We sell teaching equipment to schools and college labs from a catalogue. Teachers want a bench robot arm that behaves like an industrial one, with true position control and five rotary axes plus a two-finger gripper. It must be small enough for a lab bench and safe enough for students to stand beside. They use it for several hours a day, indoors, in pick-and-place exercises. We expect to sell 150 a year.

The arm plugs into our existing controller. This has six current-limited, reversible 24 V motor outputs, one switched 24 V output of 0.5 A and a 5 V sensor supply, and takes encoder signals as RS-422 pairs. It connects through a 15-way D-sub with 5 A contacts and a high-density 44-way D-sub. Its stop button cuts all 24 V outputs.

Some labs stand the arm loose on the bench. Others bolt it down with M6 screws on 248 x 214 mm. Classes also fit suction tools, so two air lines for 3 mm tube must reach the forearm, and a teacher must be able to take the gripper off with a hand tool. Fingers must be kept out of the strongest joint's drive.

| Need | Target or limit |
|---|---|
| Payload at full reach, besides the gripper | 1 kg |
| Reach, base axis to fingertips | at least 650 mm |
| Turn of the base | at least 270° |
| Speed of the slowest rotary axis | at least 40°/s |
| Gripper opening | closed to at least 60 mm |
| Grip force | at least 20 N |
| Return to a taught point | within 2 mm |
| Power lost or stop pressed | no joint sinks, object stays gripped |
| Standing loose, arm stretched sideways with payload | doesn't tip |
| Space on the bench | at most 450 x 400 mm |
| Mass | at most 25 kg |
| Supply | 24 V, 250 W |

# The design

**What the stretched arm asks**

The worst case is the arm held level with 1 kg in the fingers. I choose 339 mm from shoulder to elbow, 204 mm to the wrist and 154 mm to the fingertips. With the shoulder 64 mm ahead of the base axis, that reaches 761 mm.

I estimate 2.4 kg for the upper arm, 1 kg for the forearm and 0.8 kg for wrist and gripper. The moments are:

- Shoulder: 9.81 x (1 x 0.69 + 0.8 x 0.60 + 1 x 0.44 + 2.4 x 0.17) = 20 N m.
- Elbow: 9.81 x (1 x 0.35 + 0.8 x 0.26 + 1 x 0.10) = 6.4 N m.
- Pitch: 9.81 x (1 x 0.14 + 0.8 x 0.06) = 1.8 N m.

The base carries no weight in its turning direction, only inertia. That is about 1.4 kg m². Reaching 60°/s in a quarter of a second takes about 6 N m.

**Where to put the motors**

Motors at the joints would be simplest to connect. But a 0.7 kg elbow motor and two 0.33 kg wrist motors out on the arm add 6 N m at the shoulder. That takes it to 26 N m before anything accelerates.

So shoulder, elbow, pitch and roll motors all sit in the turret and drive through belts and a chain. Their mass stays low and near the base axis, and besides the belts only flat cable and hoses run along the arm. The price is coupling. Equal wheels along the links hold the forearm's angle to the bench when the shoulder moves, and the controller must allow for that.

**A chain for the shoulder, belts for the rest**

The shoulder gives 30 N m rated and 32 N m peak. A 5 mm pitch belt carries 26 N per mm of width. On a 60-tooth wheel of 47.7 mm pitch radius, 32 N m is 670 N, so the belt would be 26 mm wide. Only 31 mm lies between arm and turret wall, and wheel flanges and clearance must fit there too.

A 06B chain is about half as wide as that belt. On a 25-tooth sprocket of 38 mm pitch radius it pulls 840 N, and the gearmotor allows 900 N of side load. A printed case and a steel back enclose it, and the arm's own side closes the rest. Under the case the foot of the motor's bracket is 4 mm thick, which leaves 1 mm between them. At 5 mm only 0.05 mm would be left.

The belts at peak torque:

| Belt | Pull | Working limit |
|---|---|---|
| Base, 15 mm | 15 / 0.0509 = 295 N | 390 N |
| Elbow, 15 mm | 3.3 / 0.01432 x 60/40 = 346 N | 390 N |
| Elbow motor, 10 mm | 3.3 / 0.01432 = 230 N | 260 N |
| Pitch, in the forearm, 9 mm | 3.5 / 0.0159 = 220 N | 234 N |

**Drives against loads**

| Axis | Needs | Rated | Speed |
|---|---|---|---|
| Base | 6 N m | 10 N m | 60°/s |
| Shoulder | 20 N m | 30 N m | 45°/s |
| Elbow | 6.4 N m | 9.8 N m | 70°/s |
| Pitch | 1.8 N m | 3 N m | 100°/s |
| Roll, 1 kg held 50 mm off centre | 0.5 N m | 1.3 N m | 150°/s |

These needs are the full moments. The elbow and pitch belts take part of them straight to the turret, so the shoulder and elbow motors carry less. The shoulder is slowest: 17 rpm x 11/25 = 7.5 rpm, or 45°/s. All are bought 24 V gearmotors with encoders. Shoulder and elbow motors also have spring-applied brakes.

**Links that open like a sandwich**

A tube would be stiff, but endless belts can't be laid over wheels inside it. Each link is therefore two 3 mm 6061 plates closed by bent 5052 strips. The upper arm is 90 mm wide and tapers from 88 to 74 mm deep. Wheels, belts and links are stacked on the far plate, and the near plate closes them.

The sprocket's torque enters the far plate and its hub through two 5 mm dowels on a 50 mm circle. At 32 N m each carries 640 N, or 33 MPa in shear. The dowel holes are reamed through sprocket, plate and hub together, so the three stay a marked set.

**A hollow base for everything that must turn**

A 35 mm C45 spindle runs in two 6007 bearings 60 mm apart. The stretched arm tips it with about 23 N m, which is 380 N on each bearing. Its 24 mm bore takes the two cable trunks and the air hoses. Two steel pins stop the turret 170° each way, before these overtwist.

**Closing the fingers without a cable in the hand**

A motor in the hand would need a cable that winds up as the wrist rolls. I put it behind the wrist instead. It turns an M6 screw through the hollow roll hub, and a nut swings the finger links. Rolling also moves the nut by 1 mm a turn, which the controller must correct.

The nut pushes with 150 N, 75 N for each finger. Grip is weakest with the fingers closed, where the crank's lever is 14 mm against a 46 mm link: 75 x 14 / 46 = 23 N. With friction of 0.3 on the rubber pads, two fingers hold 14 N against the payload's 10 N. Fast moves ask for twice the weight, so the controller lets the motor close them at its peak of 0.5 A, where 220 N on the nut holds 20 N. The screw's thread locks itself.

**Processes for 150 a year**

Moulds and castings don't suit this number, so the shapes are plain:

- Sheet parts are laser-cut, and bent where needed.
- Turret floor, walls and motor brackets are milled from 6061.
- Shafts and studs are turned from steel.
- Chain case, cable duct and hose shoe are printed in PA12.
- The two turret covers are vacuum-formed ABS, which needs only a plug. They have 3° of draft and rounded edges for it.

**Wires and air**

Each motor has its own pair of contacts. The shoulder's carries the most, 2.8 A and 3 A peak on a 5 A contact. Trunks of twisted pairs rise through the spindle to a board on the turret wall, which sends the encoder signals on as RS-422 pairs. A 12-way flat cable loops over shoulder and elbow, and its slack folds into the duct between the belts. A twin hose follows to two push-in ports on the forearm.

**Building and servicing it**

1. Build the foot, then the deck with spindle and base drive.
2. Add the turret floor, shoulder drive and far wall.
3. Hang the stacked arm in the far wall's bearing. Add the elbow drive and the near wall.
4. Join the chain and close its case.
5. Slide the gripper on. One radial screw holds it.
6. Wire the open base, then fit hood and covers.

With the front plate and the hood's four screws off, the hood slides out forward from under the turret, which bares plugs and base belt. A belt inside the arm is a longer job, because the stack must be opened.

**Check against the brief**

- Payload 1 kg: met at full reach, with every axis inside its rated torque. The pads' hold in fast moves is to be tested.
- Reach: met, 761 mm.
- Base turn: met, 330°.
- Slowest axis: met, 45°/s.
- Opening: met, 70 mm.
- Grip: met, 23 N at the weakest point.
- Return within 2 mm: missed by the base, the rest to be tested. Chain slack and gearhead lash act at the shoulder. Weight keeps them to one side, except near upright. The base's gearhead lash has no weight to take it up. Some 1° is usual there, or 3.7 mm at the fingertips, so the base needs a gearhead with at most 0.25°. Its length must be checked, as only 8 mm is free below the motor.
- Power loss: missed. Shoulder and elbow hold, and the grip screw locks itself. But pitch and roll have no brake: the hand can sink until it hangs, and an off-centre load can turn it, which can also loosen the grip. I left brakes out to keep the wrist motors small, but both need one, weak enough to slip before the 9 mm belts are overloaded. How all four share the 0.5 A output must be worked out. The covers must grow, as only 3.5 mm is free behind these motors.
- Tipping: met at rest. Over the side edge the arm tips with 13 N m, and the rest of the robot holds with 14.2 kg x 9.81 x 0.199 m = 28 N m. The bench plate is 400 mm square for this: it leaves 15 N m over any edge, where 381 x 356 mm would leave 10 N m over the side. The elbow belt carries 6.4 of the 20 N m to the turret, so at its peak the shoulder motor can add 32 - 13.6 = 18 N m and still tip it. The controller must therefore take at least a quarter of a second to bring any axis to full speed. With 1.1 kg m² about the shoulder, a lift then adds 1.1 x 3.14 = 3.5 N m, and about 2 N m more if elbow and pitch start with it. That is less than half of what is left. A stop on the way down is harder: while they slip, the brakes can add 31 + 10 - 20 = 21 N m for an instant, and the stop also shorts the motors, which adds more. How far the plate then lifts must be worked out, and the foot plate made heavier if the arm would go over. Sudden stops must also be tested loose.
- Bench space: met, 400 x 400 mm.
- Mass: met by estimate, 18.4 kg. To be weighed.
- Supply: met. All motors at peak current and the brakes take 9.1 A, or 218 W.
- Bolt pattern: met. The plate stands 6 mm above the bench there, so the bolts need four 6 mm steel spacers, which aren't in the model yet.
- Connectors: both types fit, with 15 of 15 and 35 of 44 contacts used. The buyer must still tell us their order, and whether the controller reads five home switches, ramps speeds and corrects coupled axes.
- Air lines: met, two forearm ports for 3 mm tube.
- Gripper removal: met, one M4 screw with a 3 mm hex key.
- Chain guard: met, the case's gap to the arm is 3.5 mm, too narrow for a finger.
- Students beside it: not shown. The base alone swings the fingertips at 0.8 m/s, and the links can pinch. A risk assessment must set speeds and guards before release.
- Several hours a day: not shown. Motor heat under the closed covers and wear of brushes, belts and chain must be tested.

Weak spots remain. At peak torque the pitch belt in the forearm works at 94% of its limit, and the chain puts 93% of the allowed side load on the shoulder gearmotor. The brakes of elbow and shoulder are weak on purpose, 0.03 and 0.06 N m, which hold 10 and 31 N m at the joints. With 0.1 N m the elbow would hold 33 N m, about 1,050 N in a belt meant for 390 N. With 0.25 N m the shoulder would hold 131 N m, about 3,400 N of chain pull on a gearmotor meant for 900 N. A hard push on the braked arm could then damage either and drop the arm. The brakes' slip must be tested, both under a push and in a stop from full speed downward. The bearings have shields, not seals, so this is an indoor machine.

The model below doesn't have the brakes for pitch and roll, the deeper covers, the bolts' spacers or the base gearhead with less lash. These hold up its release, and so do the buyer's answers on the controller, the risk assessment and the tests named above.

design.py (build123d, millimetres) builds the pieces and their assembly, and ends with product, the parts list, where each made piece names the folder of its shop programs. Its other words: bodies: what moves as one, the first standing still; joins: how the copies of a body hold; joints: a tree, each at 0 in the pose drawn; stops: copies that meet at the end of a range; loops: pins that close a linkage; couples: gears, screws, belts and cables; order: each copy with the way it comes from, and how far; show: about six seconds of the product at work; yearly: how many are made in a year; spec: the ratings, loads, sizes and flows of such a product; drives: what moves each axis; tools: tool points with their payload; harnesses: wires and cables with their ends, holds and runs, cut to length; tolerances: datums, sizes and fits that matter, by piece. Part 1 of 5:

FILE: design.py
"""Five-axis DC servo teaching robot with a two-finger gripper.

Four gearmotors in the turret drive shoulder, elbow, pitch and roll through a chain and toothed belts.
The base motor stands in the base; the motor above the wrist closes the fingers through the roll hub.
Turret and links are drawn in side view: x forward, y up, z across, toward the far side.
"""
import math
from collections import defaultdict, namedtuple
from functools import cache

from build123d import *


YAW, LIFT, BEND, PITCH, ROLL, SWING = 18, 29.4, -61.8, -51.3, -9, 15

THREAD = {2: 0.4, 3: 0.5, 4: 0.7, 5: 0.8, 6: 1}  # ISO metric coarse pitches
CLEAR = {2: 2.4, 3: 3.4, 4: 4.5, 5: 5.5, 6: 6.6}  # ISO 273 medium
CLINCH = {3: (4.2, 6.3, 1.5), 4: (5.4, 7.9, 2), 5: (6.4, 8.7, 2)}  # self-clinching nuts: hole, body, height
WASHER = {4: (4.3, 9, 0.8), 5: (5.3, 10, 1)}  # ISO 7089
WIDE_WASHER, END_WASHER = {4: (4.3, 16, 1.2), 5: (5.3, 15, 1)}, (4.3, 12, 1)
LEAD_IN, COUNTERSINK, TAPPING_PILOT = 0.5, 9, 2.2
EDGE_BREAK = 0.3  # milled round both faces of the plates that are too long to tumble; they are drawn square
PIN_PRESS, BUSH_PRESS, TAKE_UP = 0.03, 0.04, 6  # interference of pins and bushes; travel of a motor in its slots
SEAT_FIT, JOURNAL_FIT, SLIP_FIT = -0.02, -0.01, -0.06  # outer rings are pressed in (N7); inner rings slide on (g5) and are clamped; hubs slide on
DOWEL_D, DOWEL_FIT = 5, 5.02  # ISO 2338 locating pins, and the hole that slides onto one
PILLAR_TAP, TIE_TAP = (6, 15), (5, 12)  # thread and its depth

# Bench plate and foot plate
BENCH_L, BENCH_W, BENCH_T = 400, 400, 2
STRIP_W, STRIP_T = 19, 3
JOGGLE, JOGGLE_IN, JOGGLE_OUT = 3, 158, 169  # the ramp is long enough for a brake die
FOOT_L, FOOT_W, FOOT_T = 305, 240, 3
FOOT_Z = STRIP_T + JOGGLE + BENCH_T
BASE_Z = FOOT_Z + FOOT_T
EARTH_AT = (40, 79)  # beside the deck, where a driver reaches it
THUMB_AT, STUD_AT, BOLT_AT, SPARE_AT = (143, 68), (142, 109), (124, 107), (130, 68)

# Base
BASE_L, BASE_W, ROOF_W, CREASE_Z, ROOF_Z = 220, 190, 120, 169, 218
END_T, END_FLANGE_W, END_FLANGE_L, END_SCREW_AT = 3, 78, 26, (91, 25)
HOOD_T, HOOD_GAP, HOOD_SCREW_X, HOOD_SCREW_Z = 1.5, 0.5, (-94, -15), 62.5
HOOD_SLOT, ROOF_TONGUE_X = END_FLANGE_W + 2 * HOOD_GAP, 15  # the hood slides off forward from under the turret; a tongue of the rear plate fills its slot
ANGLE_T, ANGLE_L, ANGLE_H, ANGLE_FOOT, ANGLE_SCREW_Y = 2, 95, 60, 22, 79  # hood brackets
PANEL_W, PANEL_H, PANEL_T, PANEL_Z, PANEL_SCREW_AT = 152, 128, 1.5, 98, (64, 56)
SOCKET_Z = 119
DSub = namedtuple("DSub", "y ways screws flange shell rear cut")  # IEC 60807 shells B and A; the cut-outs are those for front mounting
SIGNAL_SUB, POWER_SUB = DSub(-8, 44, 47.04, 53, 39, 41.3, 44.3), DSub(28, 15, 33.32, 39.2, 25.3, 27.5, 30.5)
SUB_REAR_W, SUB_CUT_W, SUB_SLANT, SUB_POST_HOLE = 10.7, 13, 10, 3.1
REAR_WINDOW = (64, 62)  # behind the sockets
AIR_INLET_AT, AIR_INLET_PITCH = (68, 106), 14  # beyond the plugs
FITTING_FLATS = 9
HOSE_D, FITTING_THREAD, FITTING_PITCH, FITTING_HOLE, FITTING_BELOW = 3, 7, 0.75, 7.2, 12  # push-in bulkhead unions for ISO 14743 tube
DECK_W, DECK_T, DECK_Z, DECK_SCREW_Y = 132, 12, 180, 12
DECK_WINDOWS = [(73, 0, 34, 80), (-73, 0, 34, 52), (0, 66, 136, 26), (0, -66, 136, 26)]  # middle and size
PILLAR_D, PILLAR_AT = 20, (85, 54)
HOUSING_D, HOUSING_Z, HOUSING_H, HOUSING_FLANGE_D, HOUSING_FLANGE_T, HOUSING_PCD = 74, 158, 74, 98, 8, 86
SPINDLE_BEARING = (35, 62, 14)  # 6007
SPINDLE_Z, SPINDLE_BORE, SPINDLE_FLANGE_D, SPINDLE_PCD = 128, 24, 76, 60
SPINDLE_SCREW_TURNS = (50, 104)  # each way from the front: a key reaches all four past the shoulder motor
BASE_WHEEL_Z, STOP_R, DECK_STOP_R, STOP_HOLE = 140, 41, 44, 7.96
BASE_WHEEL_HOLE, BASE_WHEEL_PCD = 18, 70
HANGER_L, HANGER_AT = 45, (18, 36)  # standoffs under the deck for the base motor

# Turret
SHOULDER = (64, 371)
COVER = [(116.5, 241.5), (116.5, 357.5), (43.5, 427), (-126, 355), (-126, 241.5)]
COVER_DEPTH, COVER_BEVEL, COVER_WALL, COVER_ROUND, COVER_DRAFT = 59, 21, 2.5, 4, 3
COVER_SCREW_ALONG = {0: 56, 2: 93, 3: 58}  # edge of the outline: distance from its start
CHEEK_Z, CHEEK_T, CHEEK_GAP = 76, 10, 2
FLOOR_Y, FLOOR_T, FLOOR_X = 245, 12, (-121, 112)
FLOOR_TOP = FLOOR_Y + FLOOR_T
CHEEK_SCREW_X, CHEEK_DOWEL_X = (-100, -5, 90), (-60, 74)
FLOOR_POCKETS, FLOOR_POCKET_DEPTH = [(60, 0, 38, 120), (80, 0, 48, 92), (-76, 40, 60, 42)], 8  # middle and size
TIE_D, REAR_TIE_AT = 12, (-113, 349)  # the rear tie rod stands behind the elbow motor, away from its belt
BUFFER, BUFFER_ALONG, BUFFER_Z = (8, 20, 3), 8, 38  # the shoulder's end stops, on the panels' lips; the front tie rod and two posts back them
SKIN_T, SKIN_SCREW_Z = 1.5, 55
FRONT_PANEL_X, FRONT_PANEL_TOP, FRONT_PANEL_SCREW_X = 109, 284, 90
TOP_PANEL_FRONT, TOP_PANEL_REAR_Y = (-12, 400), 353.5
LIP_L, FRONT_LIP_WAY, TOP_LIP_WAY = 12.5, 146, -57
LIP_NOTCH = (54, 5.5)  # width and depth, between the buffers; the elbow motor belt and the flat cable pass it
TRUNK_HOLE, CROSS_HOLE, CABLE_HOLE_D = (-3, 271), (20, 269), 16
RIBBON_SLOT, RIBBON_SCREW_Y, RIBBON_LANE = (-2, 379), (353, 362), -22
SHELF_Y, SHELF_W, TAB_X, TAB_H = 374, 12, 12, 13  # the flat cable's bracket
TURRET_BOARD, TURRET_BOARD_AT, TURRET_BOARD_HOLE = (86, 48), (4, 343), (39, 20)
BOARD_T, BOARD_POST = 1.6, 8

# Links
SIDE_T, STRIP_SHEET, UPPER_SHEET = 3, 1, 1.5
UPPER_L, UPPER_HALF, UPPER_R0, UPPER_R1, UPPER_NOSE = 339, 45, 44, 37, 6.5
UPPER_STRIP_X, UPPER_SCREW_X, UPPER_SCREW_IN = (53, 262), (60, 157.5, 255), 7
STRIP_NOTCH = (14, 3)  # width and depth; clears the elbow motor belt when the arm leans back on its stop
DUCT_LANE, DUCT_W, DUCT_WALL, DUCT_ROOF_X = 8.6, 9, 0.8, (165, 250)  # between the elbow belt and the roll belt
DUCT_OUTLINE = [(132, 34), (132, 20), (185, -35.5), (289, -35.5), (297, -24), (315, -24), (322, 0), (315, 24), (297, 24), (289, 34)]
DUCT_POSTS, DUCT_POST_D, DUCT_GRIP_AT, DUCT_GRIP_WAY = [(175, 9), (292, 2)], (15, 8), (139, 27.5), -30
DUCT_SHIELD_D, THRUST_BOSS_D = 60, 20  # the duct's far wall goes on round the wheels' bosses and covers the roll relay wheel
SHOE_LANE, SHOE_W, SHOE_R, SHOE_T, SHOE_RIM, SHOE_WRAP, SHOE_GRIP_X = -5, 13, 37.5, 1.5, 6, 145, 22  # carries the hoses round the shoulder, over the elbow belt
SHOE_STUD_X, SHOE_STUD_Z, SHOE_FOOT = (60, 72), -10.5, (8, 3)
SHOE_CHEEK_R, SHOE_WALL = 50, 1  # its far cheek covers the big elbow wheel and the edge of its belt
HOSE_GRIP_D, HOSE_GRIP_L = 5.8, 8  # an eye in the shoe and one in the duct pinch the twin hose
ELBOW_STOP, ELBOW_STOP_X, STOP_STUD = 108, 40, (12, 6.8)  # the forearm's edge meets a stud at this angle each way, so far from the elbow
FORE_L, FORE_HALF, FORE_R0, FORE_R1 = 204, 38, 34.5, 24
FORE_STRIP_X, FORE_SCREW_X, FORE_SCREW_IN = (37, 70, 96), 42.5, 6  # strips start; the lower one ends; the upper one ends
WALL_X, WALL_T, WALL_H, WALL_SCREW_Y, WALL_NOTCH = 38, 10.5, 61.8, 9, 4.5
WALL_CHANNEL, WALL_LIP = 56, 1.5  # one cut across the wall's front takes the roots of both belt guards, and lines them up
LEAD_WAY, LEAD_WAY_D, HOSE_WAY, HOSE_WAY_D = (-21, -19.3), 9, (-22, DUCT_LANE), 8  # for the elbow switch's lead and the hoses: up and across
HOSE_BUSH = (6.5, 9.5, 1)  # lines the hoses' way: bore, flange and its thickness
RELAY_WAY, RELAY_WAY_W = (9, 18), 8  # a slot on each side leads the wrist switches' leads out of the belts' lanes
WALL_RELIEF = (-4, 9)  # clears the elbow belt when the arm is folded: upper end, depth
FORE_BOARD, FORE_BOARD_HOLE = (44, 34), 18
GUARD_AT = (161, 21)
GUARD_IN, GUARD_BACK, GUARD_FLOOR, GUARD_WALL, GUARD_INSET = 21, 22.5, 24, 2, 1.2
GUARD_NOSE, GUARD_LUG, GUARD_NECK_X, GUARD_ROOM_X, GUARD_WINDOW_X, GUARD_ROOT_SCREW = 20, 24.2, (166, 174, 186), (62, 153), (76, 101), (21.5, 27.5)
GUARD_STOP_WALL, GUARD_STOP_BLEND = 1.4, 20  # the guard's wall swells inward round the lower pitch stop
CAP_X, CAP_W, CAP_T, CAP_EDGE, CAP_SCREW_X = (146, 226), 26, 5, 1, (154, 219)
SIGHT_HOLE = (182, -15)
CAP_DOWELS, CAP_DOWEL_D, CAP_DOWEL_FIT, GUARD_ISLAND = [(161, 4), (181, 4)], 4, 4.02, 10  # each cap is pinned to its belt guard, inside the belt's loop
CAP_SEAT, SIDE_PLAY = 4, 1  # depth of the cap's bearing seat; the forearm's side has play round pins and bearing, and locates neither
AIR_PORT_X, AIR_PORT_Z, RIBBON_EXIT_X, WRIST_RIBBON_Z = 84, 17, 75, -10
HUB_D, HUB_T, HUB_BOSS, HUB_PCD = 68, 6.5, 24, 58
SPROCKET_HUB, SPROCKET_PCD, SPROCKET_HOLES = 62, 50, (14, 43)  # ISO 606 allows a hub of 66; size and circle of the lightening holes
SPROCKET_DOWEL_TURN = 90  # two dowels carry the shoulder's torque into side and hub; both faces of the side are masked from the coat there
SHOULDER_BEARING, ELBOW_D, ELBOW_BUSH = (15, 28, 7), 12, (16, 24, 2)  # F6902; bush: outside, flange, flange thickness
MAGNET_AT, MAGNET_TURN, SENSOR_SCREWS = (307.5, -11.5), 108, 9.5
RELAY_SENSOR_AT, ELBOW_SENSOR_AT, HALL_SPOT, DISC_D = (25.5, 4), (4, -28), -7.5, 52  # a switch senses at that spot along it, near its tip
RELAY_MAGNET, ELBOW_MAGNET, MAGNET_PLAY = (4, 3), (6, 3), 0.1  # N42: 12 and 21 mT at the switches, which need 5
PITCH_RELAY_TURN = -72  # whole teeth of both rims: the pitch relay wheel is timed so that its magnet meets the switch at -57 degrees of pitch
MAGNET_HOLDER = (17, 15, 3)
VANE_R, VANE_HALF, VANE_T = 43.5, 72, 2  # covers the shoulder's switch whenever the arm stands above 18 degrees
SHOULDER_SENSOR_AT = (SHOULDER[0], SHOULDER[1] - VANE_R + 5)

# Drives: ISO 13050 H5M belts and ISO 606 06B chain
# The belts are of the high-performance grade, with a working pull of 26 N for each mm of width.
# At the current limits they pull: base 295 N on 15 mm, elbow 346 N on 15, elbow motor 230 N on 10, pitch 220 N on 9.
BELT_PITCH, BELT_BACK, BELT_LAND, BELT_PULL = 5, 1.17, 0.57, 26
BELT_W, ELBOW_SHORT_W, WIDE_BELT_W = 9, 10, 15
BELT_TOOTH = [(-1.55, 0), (-1.47, 0.75), (0, 2.06), (1.47, 0.75), (1.55, 0)]  # two flanks and a round crown
GROOVE_R, GROOVE_DEPTH, GROOVE_FLARE, GROOVE_TIP = 1.6, 2.2, 7, 0.5
CHAIN_PITCH, CHAIN_ROLLER, CHAIN_PLATE, CHAIN_INNER, CHAIN_OUTER, SPROCKET_T, SPROCKET_D = 9.525, 6.35, 8.2, 5.72, 12, 5.2, 80
ROLLER_SEAT = CHAIN_ROLLER / 2 + 0.1
BASE_N, ELBOW_BIG_N, BIG_N, ELBOW_N, RELAY_N, WRIST_N, SPROCKET_N, CHAIN_PINION_N, MITRE_N, MITRE_MODULE = 64, 60, 52, 40, 30, 20, 25, 11, 20, 1.25
Pinion = namedtuple("Pinion", "piece teeth width lane")  # between the flanges; from the motor's face to the belt's middle
BASE_PINION, ELBOW_PINION, WRIST_PINION = Pinion("Base pinion", 18, 16, 16), Pinion("Elbow pinion", 18, 11, 13.5), Pinion("Belt pinion", 16, 11, 13.5)
BASE_BELT_N, CHAIN_N, ELBOW_SHORT_N, WRIST_SHORT_N, ELBOW_LONG_N, WRIST_LONG_N, FORE_BELT_N = 75, 46, 100, 72, 178, 167, 102
SHOULDER_MOTOR_WAY, ELBOW_MOTOR_WAY, WRIST_MOTOR_WAY = -141.5, -165, -98  # seen from the shoulder
OUTER_LANE, INNER_LANE, ELBOW_LANE, SPROCKET_L, CHAIN_MOTOR_Z = 29.5, 18.5, 8, 16, 43  # middles of the belts, from the arm's middle
CASE_R, CASE_WALL, CASE_SHEET, CASE_GAP, CASE_SCREWS = (46, 27), 2, 1, 0.5, [(30, 44.5), (95, 35)]  # the chain case
CASE_RELIEF = (40, 2.8)  # length and depth: the motor's screw heads slide under the case's rim as the chain is tensioned
Idler = namedtuple("Idler", "stud roller d length recess journal foot body screw thread")  # body: from the link's side to the roller
UPPER_IDLER = Idler("Middle stud", "Idler roller", 32, 9.6, 20, 12, 16, 18.5, 5, 12)
FORE_IDLER = Idler("Short stud", "Forearm roller", 25, 9.4, 15, 8, 12, 0.6, 4, 5.5)
ROLLER_RECESS, ROLLER_FLOAT, ROLLER_PLAY = 2.2, 0.2, 0.08
Slot = namedtuple("Slot", "x y turn length width")
ELBOW_END_SLOT, SHOULDER_END_SLOT, FORE_SLOT = Slot(263.5, 14.5, 119, 24, 5.5), Slot(56.5, -15, 118, 24, 5.5), Slot(86.5, -13, 122, 19, 5)
Motor = namedtuple("Motor", "d gear can encoder boss pcd screw shaft out")
SHOULDER_MOTOR = Motor(52, 58, 68, 30, 28, 40, 5, 12, 29)  # the cap of this and the next holds a brake too
ELBOW_MOTOR = Motor(42, 45, 54, 24, 22, 32, 4, 8, 28)
AXIS_MOTOR = Motor(42, 45, 54, 14, 22, 32, 4, 8, 33)
WRIST_MOTOR = Motor(36, 30, 42, 14, 18, 28, 3, 8, 28)
Bracket = namedtuple("Bracket", "x0 heel x1 foot slots jack")  # heel: where the thick part of the foot ends; slots and jack: along, across
SHOULDER_BRACKET = Bracket(-66, -26, 30, 32, [(-51, 23), (-35, 23)], (-52, 11))
ELBOW_BRACKET = Bracket(-38, -14, 22, 38, [(-26, 10), (-26, 31)], (-24, 20.5))
BRACKET_T, HEEL_T, TOE_T, TONGUE, JACK_PIN_D = 4, 10, 4, 3, 6  # the web is twice as thick round the motor's seat
LEG_X, LEG_Y, LEG_SCREW_X, WRIST_TAKE_UP = 15, (19, 30), 9, (-7, 4)  # a wrist motor's bracket slides on its cheek, along the belt

# Wrist: z runs from the pitch axis toward the gripper motor, y along the pitch axis
BLOCK_X, BLOCK_Y, BLOCK_D, BLOCK_TOP, BLOCK_FLOOR, BLOCK_WAIST, BLOCK_BOTTOM = 38, 41, 45.6, 14, -16.5, -17.5, -28.5
BLOCK_SCREW_AT, FLANGE_T, STUB_D, CROSS_PIN, CROSS_PIN_AT, GEAR_ROOM = (15.5, 17), 3, 10, (3, 24), 17.3, 14.2
ROLL_BEARING, ROLL_FLANGE, ROLL_SEAT = (10, 19, 5), 1, 18.99  # F6800
STUB_BEARING, STUB_FLANGE, STUB_SEAT, RACE_D = (10, 15, 4), 0.8, 14.99, 12  # F6700, and what bears on an inner ring
MITRE_TOE, GEAR_KEY, GEAR_KEY_SEAT = 9.75, (3, 3, 6), 1.8  # DIN 6885 B
PITCH_STOPS, PITCH_STOP_R, PITCH_STOP_D = (-113, 93), 22.3, 4  # a pin in each side of the block meets the belt guard's lugs
COLLAR_D, COLLAR_Z, TOOL_FACE = 53, (-41, -29.5), -43
TOOL_PILOT, TOOL_PCD, TOOL_SCREW_TURN, TOOL_SCREW_SEAT, TOOL_PIN_AT = 20, 32, 30, -35.8, (0, 15)
SPIGOT_D, SPIGOT_END, SPIGOT_SCREW_AT, SPIGOT_PIN_AT, SPIGOT_PIN_HOLE, SPIGOT_PIN_FIT = 22, -38.5, (-18.5, 0, -34.5), (8.5, 0), 2.48, 2.52
THRUST_BEARING, SCREW_COLLAR, SCREW_END = (6, 12, 4.5), 2, -71  # F6-12M, one on each side of the lead screw's collar
GRIP_GEAR_D, GRIP_CAN_D, GRIP_GEAR_L, GRIP_CAN_L, GRIP_PCD = 33, 28, 17, 44, 22
ENCODER_FRONT, ENCODER_REAR, ENCODER_W, ENCODER_H = 16, 28, 30, 18

# Gripper: x outward, y up from the tool face, z along the pins
FRAME_L, FRAME_W, FRAME_H, FRAME_END_H, FRAME_T, FRAME_TOP = 76, 35, 35, 32, 3, 5
FRAME_HOLE_AT, FRAME_HOLE_D = (17, -18), 2.5
OUTER_PIVOT, INNER_PIVOT, LINK_L, PIN_D, PIN_FIT = (32, -19), (8, -30), 46, 3, 3.05
LINK_W, LINK_T, LINK_BACK, LINK_EYE, CRANK_R, CRANK_W, CRANK_TURN = 23, 1.5, 6.5, 7, 17, 8, 150
KNUCKLE_DROP, KNUCKLE_X, FINGER_SCREW_AT = 18, (-27.7, -9), (-15, 6)
FINGER_W, FINGER_T, FINGER_X, FINGER_DROP, PAD_T, PAD_L = 24, 3, -26.4, 48, 2, 20
NUT_L, NUT_W, NUT_T, FORK_ROOT, FORK_W = 41, 19.4, 6, 13, 3.1

Fold = namedtuple("Fold", "plane line t r")  # a bent sheet: its middle line on a plane, thickness, inner radius
DOWN = (Align.CENTER, Align.CENTER, Align.MAX)
UP = (Align.CENTER, Align.CENTER, Align.MIN)
FLIP = Rot(180, 0, 0)


# Plane geometry

def polar(r, turn, about=(0, 0)):
    return about[0] + r * math.cos(math.radians(turn)), about[1] + r * math.sin(math.radians(turn))


def heading(a, b):
    return math.degrees(math.atan2(b[1] - a[1], b[0] - a[0]))


def ring(pcd, count, start=0, about=(0, 0)):
    return [polar(pcd / 2, start + 360 * k / count, about) for k in range(count)]


def corners(x, y, about=(0, 0)):
    return [(about[0] + i * x, about[1] + j * y) for i in (-1, 1) for j in (-1, 1)]


def inset(outline, by):
    """An anticlockwise polygon with each edge moved inward by its own amount."""
    points = []
    for k, p in enumerate(outline):
        (ax, ay), (bx, by_) = polar(1, heading(outline[k - 1], p) + 90), polar(1, heading(p, outline[(k + 1) % len(outline)]) + 90)
        det = ax * by_ - ay * bx
        points.append((p[0] + (by[k - 1] * by_ - by[k] * ay) / det, p[1] + (by[k] * ax - by[k - 1] * bx) / det))
    return points


def solve(error, low, high):
    for _ in range(50):
        middle = (low + high) / 2
        low, high = (middle, high) if error(middle) * error(low) > 0 else (low, middle)
    return low


class Loop:
    """A belt or chain, anticlockwise round wheels (centre, teeth). An Idler in place of the teeth is a roller on the belt's back.
    Lengths count in pitches; the first wheel has a groove at the angle phase."""

    def __init__(self, wheels, phase=0, chain=False):
        self.pitch = CHAIN_PITCH if chain else BELT_PITCH
        self.centres = [centre for centre, _ in wheels]
        self.radii = [-n.d / 2 - BELT_BACK if isinstance(n, Idler) else self.pitch / 2 / (math.sin(math.pi / n) if chain else math.pi / n) for _, n in wheels]
        self.steps = [math.degrees(self.pitch / r) if isinstance(n, Idler) else 360 / n for (_, n), r in zip(wheels, self.radii)]
        pairs = list(zip(self.centres, self.radii, self.centres[1:] + self.centres[:1], self.radii[1:] + self.radii[:1]))
        self.leaves = [heading(a, b) - math.degrees(math.acos((r - q) / math.dist(a, b))) for a, r, b, q in pairs]
        self.runs = [math.sqrt(math.dist(a, b) ** 2 - (r - q) ** 2) / self.pitch for a, r, b, q in pairs]
        self.wraps = [(self.leaves[k] - self.leaves[k - 1]) % math.copysign(360, step) / step for k, step in enumerate(self.steps)]
        self.length = sum(self.runs) + sum(self.wraps)
        self.first = (phase - self.leaves[-1]) / self.steps[0] % 1

    def point(self, along, out=0):
        along %= self.length
        for k, (centre, r) in enumerate(zip(self.centres, self.radii)):
            if along <= self.wraps[k]:
                return polar(r + out, self.leaves[k - 1] + along * self.steps[k], centre)
            along -= self.wraps[k]
            if along <= self.runs[k] + 1e-9:
                return polar(along * self.pitch, self.leaves[k] + 90, polar(r + out, self.leaves[k], centre))
            along -= self.runs[k]

    def groove(self, k):
        """The angle at which wheel k has a groove."""
        return self.leaves[k - 1] + (self.first - sum(self.wraps[:k]) - sum(self.runs[:k])) % 1 * self.steps[k]

    def wire(self, out):
        edges, along = [], 0
        for wrap, run in zip(self.wraps, self.runs):
            start, middle, end, onward = (self.point(along + s, out) for s in (0, wrap / 2, wrap, wrap + run))
            edges += [Edge.make_three_point_arc(start, middle, end), Edge.make_line(end, onward)]
            along += wrap + run
        return Wire(edges)


def taut(wheels, length, low, high, phase=0, chain=False):
    """The loop with its one adjustment set so that a belt of that many teeth is tight."""
    return Loop(wheels(solve(lambda setting: Loop(wheels(setting), chain=chain).length - length, low, high)), phase, chain)


def in_slot(slot, setting):
    return polar(setting, slot.turn, slot[:2])


AXLE, ELBOW, WRIST = (0, 0), (UPPER_L, 0), (FORE_L, 0)
FORE_BELT = taut(lambda s: [(WRIST, WRIST_N), (AXLE, WRIST_N), (in_slot(FORE_SLOT, s), FORE_IDLER)], FORE_BELT_N, -7, 7, PITCH)
# Each belt has a tensioner of its own. The elbow belt's takes up 5 mm of its length; its axle passes freely between the runs of the wrist belts.
ELBOW_LONG = taut(lambda s: [(ELBOW, ELBOW_N), (in_slot(ELBOW_END_SLOT, -s), UPPER_IDLER), (AXLE, ELBOW_N)], ELBOW_LONG_N, -9, 9, BEND)
IDLER_AXLE_AT = ELBOW_LONG.centres[1]
WRIST_LONG = taut(lambda s: [(ELBOW, RELAY_N), (AXLE, RELAY_N), (in_slot(SHOULDER_END_SLOT, s), UPPER_IDLER)], WRIST_LONG_N, -9, 9, FORE_BELT.groove(1) + BEND)
WRIST_SHORT = taut(lambda c: [(SHOULDER, BIG_N), (polar(c, WRIST_MOTOR_WAY, SHOULDER), WRIST_PINION.teeth)], WRIST_SHORT_N, 70, 200, WRIST_LONG.groove(1) + LIFT)
ELBOW_SHORT = taut(lambda c: [(SHOULDER, ELBOW_BIG_N), (polar(c, ELBOW_MOTOR_WAY, SHOULDER), ELBOW_PINION.teeth)], ELBOW_SHORT_N, 70, 200, ELBOW_LONG.groove(2) + LIFT)
CHAIN = taut(lambda c: [(SHOULDER, SPROCKET_N), (polar(c, SHOULDER_MOTOR_WAY, SHOULDER), CHAIN_PINION_N)], CHAIN_N, 70, 200, LIFT, chain=True)
BASE_BELT = taut(lambda c: [(AXLE, BASE_N), ((-c, 0), BASE_PINION.teeth)], BASE_BELT_N, 70, 200, YAW)
SHOULDER_MOTOR_AT, ELBOW_MOTOR_AT, WRIST_MOTOR_AT, BASE_MOTOR_AT = (loop.centres[1] for loop in (CHAIN, ELBOW_SHORT, WRIST_SHORT, BASE_BELT))

# The sloping top edges of the links, and the screws along them
UPPER_EDGE = Rot(0, 0, -math.degrees(math.asin((UPPER_R0 - UPPER_R1) / (UPPER_L - UPPER_NOSE)))) * Pos(0, UPPER_R0)
FORE_EDGE = Rot(0, 0, -math.degrees(math.asin((FORE_R0 - FORE_R1) / FORE_L))) * Pos(0, FORE_R0)
ELBOW_STOPS = [(p.X, side * p.Y) for side in (1, -1) for p in [(Pos(*ELBOW) * Rot(0, 0, ELBOW_STOP) * FORE_EDGE * Pos(ELBOW_STOP_X, STOP_STUD[0] / 2)).position]]
UPPER_SCREWS = [(p.X, side * p.Y) for side in (1, -1) for p in [(UPPER_EDGE * Pos(x, -UPPER_SCREW_IN)).position for x in UPPER_SCREW_X]]
FORE_SCREWS = [(p.X, side * p.Y) for side in (1, -1) for p in [(FORE_EDGE * Pos(FORE_SCREW_X, -FORE_SCREW_IN)).position]]
GUARD_SCREWS = [(GUARD_AT[0], side * GUARD_AT[1]) for side in (1, -1)]
CAP_SCREWS, CAP_HOLES = [(x, 0) for x in CAP_SCREW_X], [(x, side * y) for x, y in CAP_DOWELS for side in (1, -1)]  # one cap serves either side
UPPER_IN, FORE_IN = UPPER_HALF - SIDE_T, FORE_HALF - SIDE_T
PANEL_SCREWS = [(i * PANEL_SCREW_AT[0], PANEL_Z + j * PANEL_SCREW_AT[1]) for i in (-1, 0, 1) for j in (-1, 1)]
AIR_INLETS = ring(AIR_INLET_PITCH, 2, 90, AIR_INLET_AT)
ANGLE_SCREWS = [(x, side * ANGLE_SCREW_Y) for side in (-1, 1) for x in HOOD_SCREW_X]
FRONT_PINS, REAR_SCREWS = corners(*END_SCREW_AT)[:2], corners(*END_SCREW_AT)[2:]
FOOT_SCREWS = REAR_SCREWS + ANGLE_SCREWS + [EARTH_AT]
PIN_HOLE = PIN_D - PIN_PRESS
SPROCKET_DOWELS = ring(SPROCKET_PCD, 2, SPROCKET_DOWEL_TURN)
RELAY_MAGNET_R, ELBOW_MAGNET_R = (math.hypot(x + HALL_SPOT, y) for x, y in (RELAY_SENSOR_AT, ELBOW_SENSOR_AT))  # each magnet passes right over its switch's spot
RELAY_MAGNET_AT, HOLDER_MAGNET_AT = polar(RELAY_MAGNET_R, 180 / RELAY_N), (0, ELBOW_MAGNET_R - math.dist(MAGNET_AT, ELBOW))
TOOL_SCREWS = corners(*polar(TOOL_PCD / 2, 90 - TOOL_SCREW_TURN))
CRANK_PIN = polar(CRANK_R, CRANK_TURN)
KNUCKLE_PIN = (INNER_PIVOT[0] - OUTER_PIVOT[0], INNER_PIVOT[1] - OUTER_PIVOT[1])
DRAFT = math.tan(math.radians(COVER_DRAFT))


# Features

def on(points, z=0):
    return [Pos(x, y, z) for x, y in points]


def under(points, z=0):
    return [Pos(x, y, z) * FLIP for x, y in points]


def aim(point, way):
    return Location(Plane(origin=point, z_dir=way))


def bore(places, d, depth):
    with Locations(*places):
        Cylinder(d / 2, depth, align=DOWN, mode=Mode.SUBTRACT)


def tap(places, size, depth):
    """Blind tapped holes, drilled three pitches deeper than the thread."""
    bore(places, size, depth)
    bore(places, size - THREAD[size], depth + 3 * THREAD[size])


def half_section(*points):
    """The half section of a turned piece from (diameter, z) corners; a third number chamfers that corner."""
    plain, out = [Vector(p[0] / 2, 0, p[1]) for p in points], []
    for k, p in enumerate(points):
        out += [plain[k] + (plain[j % len(plain)] - plain[k]).normalized() * p[2] for j in (k - 1, k + 1)] if len(p) > 2 else [plain[k]]
    return Face(Wire.make_polygon(out))


def bends(fold):
    """For each bend of a sheet: its centre, the heading into it, and its angle, positive to the left."""
    out = []
    for a, b, c in zip(fold.line, fold.line[1:], fold.line[2:]):
        way, middle = heading(a, b), fold.r + fold.t / 2
        turn = (heading(b, c) - way + 180) % 360 - 180
        start = polar(-middle * math.tan(math.radians(abs(turn) / 2)), way, b)
        out.append((polar(math.copysign(middle, turn), way + 90, start), way, turn))
    return out


def sheet_section(fold):
    sides = []
    for left in (fold.t / 2, -fold.t / 2):
        here, edges = polar(left, heading(*fold.line[:2]) + 90, fold.line[0]), []
        for centre, way, turn in bends(fold):
            arc = [polar(math.copysign(fold.r + fold.t / 2, turn) - left, way - 90 + turn * part, centre) for part in (0, 0.5, 1)]
            edges += [Edge.make_line(here, arc[0]), Edge.make_three_point_arc(*arc)]
            here = arc[2]
        sides.append(edges + [Edge.make_line(here, polar(left, heading(*fold.line[-2:]) + 90, fold.line[-1]))])
    ends = [Edge.make_line(sides[0][0] @ 0, sides[1][0] @ 0), Edge.make_line(sides[0][-1] @ 1, sides[1][-1] @ 1)]
    return fold.plane * Face(Wire(sides[0] + sides[1] + ends))


def wheel_d(teeth):
    return round(teeth * BELT_PITCH / math.pi - 2 * BELT_LAND, 2)


def groove_flank(teeth, clear=0):
    """One side of a belt groove, or a line so far clear of it: its bottom, both ends of the straight flank, and the middle and end of the tip's radius."""
    rim = wheel_d(teeth) / 2
    centre, across = (rim - GROOVE_DEPTH + GROOVE_R, 0), 90 + GROOVE_FLARE
    start = polar(GROOVE_R + GROOVE_TIP, across, centre)
    tip = polar(solve(lambda s: math.hypot(*polar(s, GROOVE_FLARE, start)) - rim + GROOVE_TIP, 0, GROOVE_DEPTH), GROOVE_FLARE, start)
    turns = (across - 180, (across - 180 + heading(AXLE, tip)) / 2, heading(AXLE, tip))
    return [polar(GROOVE_R - clear, turn, centre) for turn in (180, across)] + [polar(GROOVE_TIP + clear, turn, tip) for turn in turns]


def grooves(teeth, z0, z1):
    bottom, *left = groove_flank(teeth)
    right = [(x, -y) for x, y in left]
    with BuildSketch(mode=Mode.PRIVATE) as groove:
        with BuildLine():
            ThreePointArc(right[0], bottom, left[0])
            for root, *tip in (left, right):
                Line(root, tip[0])
                ThreePointArc(*tip)
                Line(tip[-1], (wheel_d(teeth) / 2 + 2, 0))
        make_face()
    with BuildSketch(Plane.XY.offset(z0)) as cuts:
        with PolarLocations(0, teeth):
            add(groove.sketch)
    extrude(cuts.sketch, z1 - z0, dir=(0, 0, 1), mode=Mode.SUBTRACT)


def pockets(rectangles, top, depth):
    with BuildSketch(Plane.XY.offset(top)) as cuts:
        for x, y, length, width in rectangles:
            with Locations((x, y)):
                RectangleRounded(length, width, 7)
    extrude(cuts.sketch, -depth, mode=Mode.SUBTRACT)


def key_seat(d, z0, z1, width, depth, turn=0):
    """A round-ended slot along a shaft."""
    with BuildSketch(Plane.YZ.rotated((0, 0, turn)).offset(d / 2)) as slot:
        with Locations((0, (z0 + z1) / 2)):
            SlotOverall(z1 - z0, width, rotation=90)
    extrude(slot.sketch, -depth, mode=Mode.SUBTRACT)


def tooth_gap(seat, flank, lean=28):
    """The straight flanks of a sprocket's gap, which leave the roller's seat at a tangent."""
    low, high = polar(seat, -90 - lean), polar(seat, 90 + lean)
    return low, polar(flank, -lean, low), polar(flank, lean, high), high


def link_outline(r0, r1, length):
    turn = math.degrees(math.acos((r0 - r1) / length))
    a, b, c, d = polar(r0, turn), polar(r0, -turn), polar(r1, -turn, (length, 0)), polar(r1, turn, (length, 0))
    return Face(Wire([Edge.make_three_point_arc(a, (-r0, 0), b), Edge.make_line(b, c), Edge.make_three_point_arc(c, (length + r1, 0), d), Edge.make_line(d, a)]))


def cover_screws(z, sunk):
    """Where the cover's three screws stand, that far inside its rim's outline."""
    places = []
    for edge, along in COVER_SCREW_ALONG.items():
        way = heading(COVER[edge], COVER[edge + 1])
        places.append(aim((*polar(sunk, way + 90, polar(along, way, COVER[edge])), z), (*polar(1, way - 90), 0)))
    return places


def d_shape(length, width, r):
    """The outline of a D-sub shell, long in y, with its wide side toward +x."""
    wide = length / 2 - r + r / math.tan(math.radians(45 - SUB_SLANT / 2))
    narrow = wide - width * math.tan(math.radians(SUB_SLANT))
    with BuildSketch(mode=Mode.PRIVATE) as shape:
        Polygon((width / 2, -wide), (width / 2, wide), (-width / 2, narrow), (-width / 2, -narrow), align=None)
        fillet(shape.vertices(), r)
    return shape.sketch


def sub_posts(sub):
    return [(sub.y, SOCKET_Z + side * sub.screws / 2) for side in (-1, 1)]


# The base

BENCH_FOLD = Fold(Plane.XZ, [(side * x, STRIP_T + BENCH_T / 2 + rise) for side in (-1, 1)
                             for x, rise in [(JOGGLE_IN, JOGGLE), (JOGGLE_OUT, 0), (BENCH_L / 2, 0)][::side]], BENCH_T, 2)
GABLE = [(BASE_W / 2, BASE_Z), (BASE_W / 2, CREASE_Z), (ROOF_W / 2, ROOF_Z), (-ROOF_W / 2, ROOF_Z), (-BASE_W / 2, CREASE_Z), (-BASE_W / 2, BASE_Z)]
HOOD_FOLD = Fold(Plane.YZ, inset(GABLE, [HOOD_T / 2] * 5 + [HOOD_GAP]), HOOD_T, 3)
END_FOLD = Fold(Plane.XZ, [((BASE_L - END_T) / 2, ROOF_Z), ((BASE_L - END_T) / 2, BASE_Z + END_T / 2), (BASE_L / 2 - END_FLANGE_L, BASE_Z + END_T / 2)], END_T, 4)
REAR_FOLD = END_FOLD._replace(line=[(x, ROOF_Z - END_T / 2) for x in (ROOF_TONGUE_X, (BASE_L - END_T) / 2)] + END_FOLD.line[1:])
ANGLE_Y = BASE_W / 2 - HOOD_T
ANGLE_FOLD = Fold(Plane.YZ, [(-ANGLE_T / 2, ANGLE_H), (-ANGLE_T / 2, ANGLE_T / 2), (-ANGLE_FOOT, ANGLE_T / 2)], ANGLE_T, 2)


def make_bench_plate():
    with BuildPart() as plate:
        extrude(sheet_section(BENCH_FOLD), BENCH_W / 2, both=True)
        fillet(plate.edges().filter_by(Axis.Z).filter_by(lambda e: abs(e.center().X) > BENCH_L / 2 - 1), 4)
        bore(on(corners(*THUMB_AT), FOOT_Z), CLINCH[5][0], BENCH_T)
        bore(on(corners(*STUD_AT) + corners(*BOLT_AT) + corners(*SPARE_AT), FOOT_Z), CLEAR[6], BENCH_T)
        bore(on(FOOT_SCREWS, FOOT_Z), CLEAR[6], BENCH_T)  # room for screw tips
        bore(on(corners(*PILLAR_AT), FOOT_Z), 14, BENCH_T)  # room for screw heads
    return plate.part


def make_bench_strip():
    with BuildPart() as strip:
        with BuildSketch():
            RectangleRounded(STRIP_W, BENCH_W - 2, 3)
        extrude(amount=STRIP_T)
    return strip.part


def make_foot_plate():
    with BuildPart() as plate:
        with BuildSketch():
            RectangleRounded(FOOT_L, FOOT_W, 5)
        extrude(amount=FOOT_T)
        bore(on(corners(*THUMB_AT), FOOT_T), CLEAR[5], FOOT_T)
        bore(on(corners(*STUD_AT), FOOT_T), 6, FOOT_T)
        bore(on(corners(*BOLT_AT) + corners(*SPARE_AT) + corners(*PILLAR_AT), FOOT_T), CLEAR[6], FOOT_T)
        bore(on(FOOT_SCREWS, FOOT_T), 3, FOOT_T)
        bore(on(FRONT_PINS, FOOT_T), PIN_HOLE, FOOT_T)
    return plate.part


def make_thumb_screw():
    with BuildPart() as screw:  # the thread under the collar
        revolve(half_section((0, -8), (5, -8, 0.6), (5, 0), (10, 0), (10, 2.5, 0.8), (5.5, 2.5), (5.5, 10), (9, 12.5), (15.5, 14), (15.5, 16, 0.8), (0, 16)), Axis.Z)
    return screw.part


def make_locating_stud():
    with BuildPart() as stud:
        revolve(half_section((0, -7), (6.06, -7, LEAD_IN), (6.06, 0), (14, 0), (14, 1.5, LEAD_IN), (0, 1.5)), Axis.Z)
    return stud.part


def end_plate(fold, flanges):
    with BuildPart() as plate:
        extrude(sheet_section(fold), END_FLANGE_W / 2, both=True)
        with BuildSketch(Plane.YZ.offset(BASE_L / 2)):
            Polygon(*GABLE, align=None)
            with Locations(*[(0, z) for z in flanges]):  # relief on both sides of a flange
                RectangleRounded(END_FLANGE_W + 2 * END_T, 2 * (END_T + fold.r + 2), 1, mode=Mode.SUBTRACT)
        extrude(amount=-END_T)
        bore([aim((BASE_L / 2, side * DECK_SCREW_Y, DECK_Z + DECK_T / 2), (1, 0, 0)) for side in (-1, 1)], CLEAR[4], END_T)
        bore(on(REAR_SCREWS, BASE_Z + END_T), CLEAR[3], END_T)
    return plate.part


def make_front_plate():
    return end_plate(END_FOLD, [BASE_Z])


def make_rear_plate():
    with BuildPart() as plate:
        add(end_plate(REAR_FOLD, [BASE_Z, ROOF_Z]))
        bore(on([AXLE], ROOF_Z), HOOD_SLOT, END_T)
        with BuildSketch(Plane.YZ.offset(BASE_L / 2)):
            with Locations(((SIGNAL_SUB.y + POWER_SUB.y) / 2, SOCKET_Z)):
                RectangleRounded(*REAR_WINDOW, 4)
            with Locations(AIR_INLET_AT):
                SlotCenterToCenter(AIR_INLET_PITCH, FITTING_FLATS + 3, rotation=90)
        extrude(amount=-END_T, mode=Mode.SUBTRACT)
        bore([aim((BASE_L / 2, y, z), (1, 0, 0)) for y, z in PANEL_SCREWS], CLINCH[4][0], END_T)
    return plate.part


def make_connector_panel():
    with BuildPart() as panel:
        with BuildSketch():
            with Locations((0, PANEL_Z)):
                RectangleRounded(PANEL_W, PANEL_H, 3)
            for sub in (SIGNAL_SUB, POWER_SUB):
                with Locations((sub.y, SOCKET_Z)):
                    add(d_shape(sub.cut, SUB_CUT_W, 2.1), mode=Mode.SUBTRACT)
                    SlotCenterToCenter(sub.screws, SUB_POST_HOLE, rotation=90, mode=Mode.SUBTRACT)
        extrude(amount=PANEL_T)
        bore(on(PANEL_SCREWS, PANEL_T), CLEAR[4], PANEL_T)
        bore(on(AIR_INLETS, PANEL_T), FITTING_HOLE, PANEL_T)
    return panel.part


def make_hood():
    with BuildPart() as hood:
        extrude(sheet_section(HOOD_FOLD), BASE_L / 2 - END_T - HOOD_GAP, both=True)
        with BuildSketch(Plane.XY.offset(ROOF_Z)):
            SlotCenterPoint((BASE_L / 2, 0), AXLE, HOOD_SLOT)
        extrude(amount=-HOOD_T, mode=Mode.SUBTRACT)
        bore([aim((x, BASE_W / 2, HOOD_SCREW_Z), (0, 1, 0)) for x in HOOD_SCREW_X], CLEAR[4], BASE_W)
    return hood.part


def make_hood_bracket():
    span = (HOOD_SCREW_X[1] - HOOD_SCREW_X[0]) / 2
    with BuildPart() as bracket:
        extrude(sheet_section(ANGLE_FOLD), ANGLE_L / 2, both=True)
        bore([aim((x, 0, HOOD_SCREW_Z - BASE_Z), (0, 1, 0)) for x in (-span, span)], CLINCH[4][0], ANGLE_T)
        bore(on([(x, ANGLE_SCREW_Y - ANGLE_Y) for x in (-span, span)], ANGLE_T), CLEAR[3], ANGLE_T)
    return bracket.part


def tapped_rod(d, length, size, depth):
    with BuildPart() as rod:
        Cylinder(d / 2, length, align=UP)
        chamfer(rod.edges().filter_by(GeomType.CIRCLE), 0.3)
        tap(on([AXLE], length) + under([AXLE]), size, depth)
    return rod.part


def make_pillar():
    return tapped_rod(PILLAR_D, DECK_Z - BASE_Z, *PILLAR_TAP)


def make_deck():
    length = BASE_L - 2 * END_T
    with BuildPart() as deck:
        with BuildSketch():
            RectangleRounded(length, DECK_W, 6)
        extrude(amount=DECK_T)
        pockets(DECK_WINDOWS, DECK_T, DECK_T)
        bore(on([AXLE], DECK_T), HOUSING_D, DECK_T)
        bore(on(corners(*PILLAR_AT), DECK_T), CLEAR[6], DECK_T)
        bore(on(ring(HOUSING_PCD, 4, 45), DECK_T), 5, DECK_T)
        bore(on(corners(*HANGER_AT, BASE_MOTOR_AT), DECK_T), 4, DECK_T)
        bore(on([(DECK_STOP_R, 0)], DECK_T), STOP_HOLE, DECK_T)
        tap([aim((x, y, DECK_T / 2), (x, 0, 0)) for x, y in corners(length / 2, DECK_SCREW_Y)], 4, 11)
    return deck.part

def make_bearing_housing():
    seat, width = SPINDLE_BEARING[1] + SEAT_FIT, SPINDLE_BEARING[2]
    low = DECK_Z + DECK_T - HOUSING_Z
    high, body, top = low + HOUSING_FLANGE_T, HOUSING_D + SLIP_FIT, HOUSING_H
    nose = HOUSING_D - 3  # the base wheel's stop pin passes it
    with BuildPart() as housing:
        revolve(half_section((seat, 0, LEAD_IN), (nose, 0, 1), (nose, low - DECK_T - 3), (body, low - DECK_T), (body, low), (HOUSING_FLANGE_D, low),
                             (HOUSING_FLANGE_D, high), (body, high), (body, top, 1),
                             (seat, top, LEAD_IN), (seat, top - width), (seat - 6, top - width), (seat - 6, width), (seat, width)), Axis.Z)
        bore(on(ring(HOUSING_PCD, 4, 45), high), CLEAR[5], HOUSING_FLANGE_T)
    return housing.part


KEY_W, KEY_L, KEY_SEAT, KEY_Z = 6, 14, 3.5, (BASE_WHEEL_Z + HOUSING_Z) / 2  # DIN 6885 A, of a small section because the spindle is hollow
KEY_ROOF, BASE_WHEEL_BOSS = SPINDLE_BEARING[0] / 2 + KEY_W - KEY_SEAT + 0.3, 2
SPINDLE_DOWEL, SPINDLE_RELIEF, SPACER_L = polar(SPINDLE_PCD / 2, 135), (33, 175, 215), HOUSING_H - 2 * SPINDLE_BEARING[2]
SPINDLE_SCREWS = [polar(SPINDLE_PCD / 2, side * turn) for turn in SPINDLE_SCREW_TURNS for side in (-1, 1)]
LOCK_T, LOCK_SEAT, LOCK_SLOT = 1.25, 2.7, (SPINDLE_Z - KEY_W, BASE_WHEEL_Z + KEY_W / 2)  # DIN 5406 MB7 and the slot for its tongue


def make_spindle():
    d, seat, (waist, low, high) = SPINDLE_BEARING[0], HOUSING_Z + HOUSING_H, SPINDLE_RELIEF
    journal = d + JOURNAL_FIT
    with BuildPart() as spindle:
        revolve(half_section((SPINDLE_BORE, SPINDLE_Z, 1), (journal, SPINDLE_Z, 1), (journal, low), (waist, low + 2), (waist, high - 2), (journal, high), (journal, seat),
                             (d + 6, seat), (d + 6, seat + 3), (SPINDLE_FLANGE_D, seat + 3), (SPINDLE_FLANGE_D, FLOOR_Y),
                             (d - 0.04, FLOOR_Y), (d - 0.04, FLOOR_Y + 6, LEAD_IN), (SPINDLE_BORE, FLOOR_Y + 6, 1)), Axis.Z)
        bore(on(SPINDLE_SCREWS, FLOOR_Y), 6, FLOOR_Y - seat - 3)
        bore(on([SPINDLE_DOWEL], FLOOR_Y), DOWEL_D - PIN_PRESS, FLOOR_Y - seat - 3)
        key_seat(d, KEY_Z - KEY_L / 2, KEY_Z + KEY_L / 2, KEY_W, KEY_SEAT)
        key_seat(d, *LOCK_SLOT, KEY_W, LOCK_SEAT, 180)
    return spindle.part


def make_spindle_spacer():
    inside, outside = SPINDLE_BEARING[0] - SLIP_FIT, SPINDLE_BEARING[0] + 7
    with BuildPart() as spacer:  # as long as the housing between its shoulders, so that the nut's force passes by the balls
        revolve(half_section((inside, 0, LEAD_IN), (outside, 0, 0.3), (outside, SPACER_L, 0.3), (inside, SPACER_L, LEAD_IN)), Axis.Z)
    return spacer.part


def make_base_wheel():
    d, height = SPINDLE_BEARING[0] - SLIP_FIT, HOUSING_Z - BASE_WHEEL_Z  # bored to pass over the spindle's thread
    rim = height - BASE_WHEEL_BOSS
    with BuildPart() as wheel:
        revolve(half_section((d, 0, LEAD_IN), (wheel_d(BASE_N), 0), (wheel_d(BASE_N), rim), (d + 7, rim), (d + 7, height), (d, height, LEAD_IN)), Axis.Z)
        grooves(BASE_N, 0, rim)
        Box(KEY_ROOF, KEY_W, height, align=(Align.MIN, Align.CENTER, Align.MIN), mode=Mode.SUBTRACT)
        bore(on([(STOP_R, 0)], height), STOP_HOLE, height)
        bore(on(ring(BASE_WHEEL_PCD, 8)[1:], height), BASE_WHEEL_HOLE, height)
    return wheel.part


def make_base_motor_plate():
    with BuildPart() as plate:
        with BuildSketch():
            with Locations(BASE_MOTOR_AT):
                RectangleRounded(2 * HANGER_AT[0] + 15.5, 2 * HANGER_AT[1] + 12, 4)
            with Locations((-STOP_R - 12, 0)):
                SlotOverall(44, 20)
            with Locations(*corners(*HANGER_AT, BASE_MOTOR_AT)):
                SlotOverall(CLEAR[4] + TAKE_UP, CLEAR[4], mode=Mode.SUBTRACT)
        extrude(amount=3)
        bore(on([BASE_MOTOR_AT], 3), AXIS_MOTOR.boss + 0.3, 3)
        bore(on(ring(AXIS_MOTOR.pcd, 4, 45, BASE_MOTOR_AT), 3), CLEAR[AXIS_MOTOR.screw], 3)
        bore(on([(-STOP_R, 0)], 3), 8, 3)
    return plate.part


# The turret

ELBOW_MOTOR_Z, WRIST_MOTOR_Z = ELBOW_LANE - ELBOW_PINION.lane, OUTER_LANE + WRIST_PINION.lane
FLOOR_BRACKETS = [(SHOULDER_BRACKET, SHOULDER_MOTOR_AT[0], CHAIN_MOTOR_Z), (ELBOW_BRACKET, ELBOW_MOTOR_AT[0], ELBOW_MOTOR_Z)]
WRIST_SLIDE = Pos(*WRIST_MOTOR_AT) * Rot(0, 0, WRIST_MOTOR_WAY)
LEG_SCREWS = [(side * LEG_SCREW_X, sum(LEG_Y) / 2) for side in (-1, 1)]
FRONT_CORNER = (FRONT_PANEL_X - SKIN_T / 2, FRONT_PANEL_TOP)
LIPS = [(polar(BUFFER_ALONG, FRONT_LIP_WAY, FRONT_CORNER), FRONT_LIP_WAY - 90), (polar(BUFFER_ALONG, TOP_LIP_WAY, TOP_PANEL_FRONT), TOP_LIP_WAY + 90)]
FRONT_TIE_AT, BUFFER_POST_AT = (polar(-(TIE_D + SKIN_T) / 2 - 0.15, out, middle) for middle, out in LIPS)
TIE_SCREWS, BUFFER_POST_L = [FRONT_TIE_AT, REAR_TIE_AT, BUFFER_POST_AT], CHEEK_Z - BUFFER_Z + BUFFER[1] / 2


def tongue_x(bracket):
    """Both ends of a bracket's tongue, its ramp included."""
    return bracket.x0 + 7, bracket.x1


def make_turret_floor():
    with BuildPart() as floor:  # seen from above: x forward, y toward the near side
        with BuildSketch():
            with Locations((sum(FLOOR_X) / 2, 0)):
                RectangleRounded(FLOOR_X[1] - FLOOR_X[0], 2 * CHEEK_Z, 1)
        extrude(amount=FLOOR_T)
        bore(on([AXLE], FLOOR_T), SPINDLE_BEARING[0], FLOOR_T)
        with Locations(*on(SPINDLE_SCREWS, FLOOR_T)):
            CounterBoreHole(CLEAR[6] / 2, 5.5, 6.5)
        bore(on([SPINDLE_DOWEL], FLOOR_T), DOWEL_FIT, FLOOR_T)
        pockets(FLOOR_POCKETS, FLOOR_T, FLOOR_POCKET_DEPTH)
        for bracket, along, face in FLOOR_BRACKETS:  # a groove guides each bracket; grooves and seats are masked from the coat
            start, end = tongue_x(bracket)
            with BuildSketch(Plane.XY.offset(FLOOR_T)):
                with Locations((along + (start + end) / 2, -face)):
                    SlotCenterToCenter(end - start + TAKE_UP, 2 * BRACKET_T + 0.1)
            extrude(amount=-TONGUE - 0.5, mode=Mode.SUBTRACT)
            bore(on([(along + x, -face - z) for x, z in bracket.slots], FLOOR_T), 5, FLOOR_T)
            bore(on([(along + bracket.jack[0], -face - bracket.jack[1])], FLOOR_T), JACK_PIN_D - PIN_PRESS, FLOOR_T)
        bore(on([(FRONT_PANEL_SCREW_X, side * SKIN_SCREW_Z) for side in (-1, 1)], FLOOR_T), 4, FLOOR_T)
        bore([aim((x, side * CHEEK_Z, FLOOR_T / 2), (0, side, 0)) for x in CHEEK_DOWEL_X for side in (-1, 1)], DOWEL_D - PIN_PRESS, 11)
        tap([aim((x, side * CHEEK_Z, FLOOR_T / 2), (0, side, 0)) for x in CHEEK_SCREW_X for side in (-1, 1)], 5, 12)
        tap([aim((FLOOR_X[0], side * SKIN_SCREW_Z, FLOOR_T / 2), (-1, 0, 0)) for side in (-1, 1)], 4, 9)
    return floor.part


def make_cheek():
    edge, pad = COVER_WALL + CHEEK_GAP, COVER_WALL + CHEEK_T * DRAFT
    outline, travel = [], WRIST_TAKE_UP[1] - WRIST_TAKE_UP[0]
    for k, corner in enumerate(inset(COVER, [edge] * 4 + [FLOOR_Y - COVER[0][1]])):
        outline.append(corner)
        if k in COVER_SCREW_ALONG:  # a pad carries the cover under each screw
            way = heading(COVER[k], COVER[k + 1])
            outline += [polar(sunk, way + 90, polar(COVER_SCREW_ALONG[k] + s, way, COVER[k])) for s, sunk in ((-14, edge), (-7, pad), (7, pad), (14, edge))]
    with BuildPart() as cheek:
        with BuildSketch() as side:
            Polygon(*outline, align=None)
            fillet(side.vertices().filter_by(lambda v: v.Y > FLOOR_TOP), 6)
            with BuildSketch(mode=Mode.SUBTRACT):  # the motors reach through into the covers
                for at, motor in ((SHOULDER_MOTOR_AT, SHOULDER_MOTOR), (ELBOW_MOTOR_AT, ELBOW_MOTOR)):
                    with Locations(at):
                        Circle(motor.d / 2 + 3)
                with Locations(Pos(*SHOULDER_MOTOR_AT) * Rot(0, 0, heading(SHOULDER_MOTOR_AT, ELBOW_MOTOR_AT))):
                    Rectangle(math.dist(SHOULDER_MOTOR_AT, ELBOW_MOTOR_AT), 26, align=(Align.MIN, Align.CENTER))
            with Locations(RIBBON_SLOT):
                SlotOverall(22, 9, mode=Mode.SUBTRACT)
            with Locations(WRIST_SLIDE * Pos(sum(WRIST_TAKE_UP) / 2, 0)):  # a wrist motor and its bracket's screws slide here
                SlotCenterToCenter(travel, WRIST_MOTOR.d + 2, mode=Mode.SUBTRACT)
                with Locations((0, sum(LEG_Y) / 2)):
                    SlotCenterToCenter(travel + 2 * LEG_SCREW_X, CLEAR[4], mode=Mode.SUBTRACT)
        extrude(amount=CHEEK_T)
        bore(on([(x, FLOOR_Y + FLOOR_T / 2) for x in CHEEK_DOWEL_X], CHEEK_T), DOWEL_FIT, CHEEK_T)
        bore(on([SHOULDER], CHEEK_T), SHOULDER_BEARING[1] + SEAT_FIT, CHEEK_T)
        bore(on([TRUNK_HOLE, CROSS_HOLE], CHEEK_T), CABLE_HOLE_D, CHEEK_T)
        bore(on([(x, FLOOR_Y + FLOOR_T / 2) for x in CHEEK_SCREW_X] + TIE_SCREWS, CHEEK_T), CLEAR[5], CHEEK_T)
        bore(on(corners(*TURRET_BOARD_HOLE, TURRET_BOARD_AT) + [(RIBBON_SLOT[0], y) for y in RIBBON_SCREW_Y], CHEEK_T), 3, CHEEK_T)
        bore([CASE * Pos(x, side * y, CHEEK_T) for x, y in CASE_SCREWS for side in (-1, 1)], CLEAR[3], CHEEK_T)
        bore(on([SHOULDER_SENSOR_AT], CHEEK_T), 8, CHEEK_T)
        tap(cover_screws(CHEEK_T / 2, pad), 4, 9)
    return cheek.part


def make_tie_rod():
    return tapped_rod(TIE_D, 2 * CHEEK_Z, *TIE_TAP)


def make_buffer_post():
    return tapped_rod(TIE_D, BUFFER_POST_L, *TIE_TAP)


@cache
def cover_body(wall, below=0):
    """The cover's outside, or with a wall the room in it: drafted sides, and a bevel on all but the lower edge."""
    knee = COVER_DEPTH - COVER_BEVEL - wall * math.tan(math.pi / 8)
    top = COVER_DEPTH - wall
    rows = [(-below, [wall - below * DRAFT] * 5), (knee, [wall + knee * DRAFT] * 5), (top, [wall + knee * DRAFT + top - knee] * 4 + [wall + top * DRAFT])]
    with BuildPart() as body:
        for z, by in rows:
            with BuildSketch(Plane.XY.offset(z)):
                Polygon(*inset(COVER, by), align=None)
        loft(ruled=True)
        fillet(body.edges().filter_by(lambda e: e.center().Z > 1), COVER_ROUND + COVER_WALL / 2 - wall)
    return body.part


def make_far_cover():
    with BuildPart() as cover:
        add(cover_body(0))
        add(cover_body(COVER_WALL, 1), mode=Mode.SUBTRACT)
        bore(cover_screws(CHEEK_T / 2, 0), CLEAR[4], 2 * COVER_WALL)
    return cover.part


def make_near_cover():
    with BuildPart() as cover:
        add(make_far_cover())
        mirror(about=Plane.XY, mode=Mode.REPLACE)
    return cover.part


FRONT_FOLD = Fold(Plane.XY, [(FRONT_PANEL_SCREW_X - 7, FLOOR_TOP + SKIN_T / 2), (FRONT_PANEL_X - SKIN_T / 2, FLOOR_TOP + SKIN_T / 2),
                             FRONT_CORNER, polar(LIP_L, FRONT_LIP_WAY, FRONT_CORNER)], SKIN_T, 1.5)
TOP_FOLD = Fold(Plane.XY, [(FLOOR_X[0] - SKIN_T / 2, FLOOR_Y), (FLOOR_X[0] - SKIN_T / 2, TOP_PANEL_REAR_Y), TOP_PANEL_FRONT, polar(LIP_L, TOP_LIP_WAY, TOP_PANEL_FRONT)], SKIN_T, 1.5)
RIBBON_FOLD = Fold(Plane.YZ, [(RIBBON_SCREW_Y[0] - 5, SKIN_T / 2 - CHEEK_Z), (SHELF_Y, SKIN_T / 2 - CHEEK_Z), (SHELF_Y, RIBBON_LANE + SHELF_W / 2)], SKIN_T, 1.5)
TAB_FOLD = Fold(Plane.XY.offset(RIBBON_LANE), [(0, SHELF_Y), (TAB_X, SHELF_Y), (TAB_X, SHELF_Y + TAB_H)], SKIN_T, 1.5)
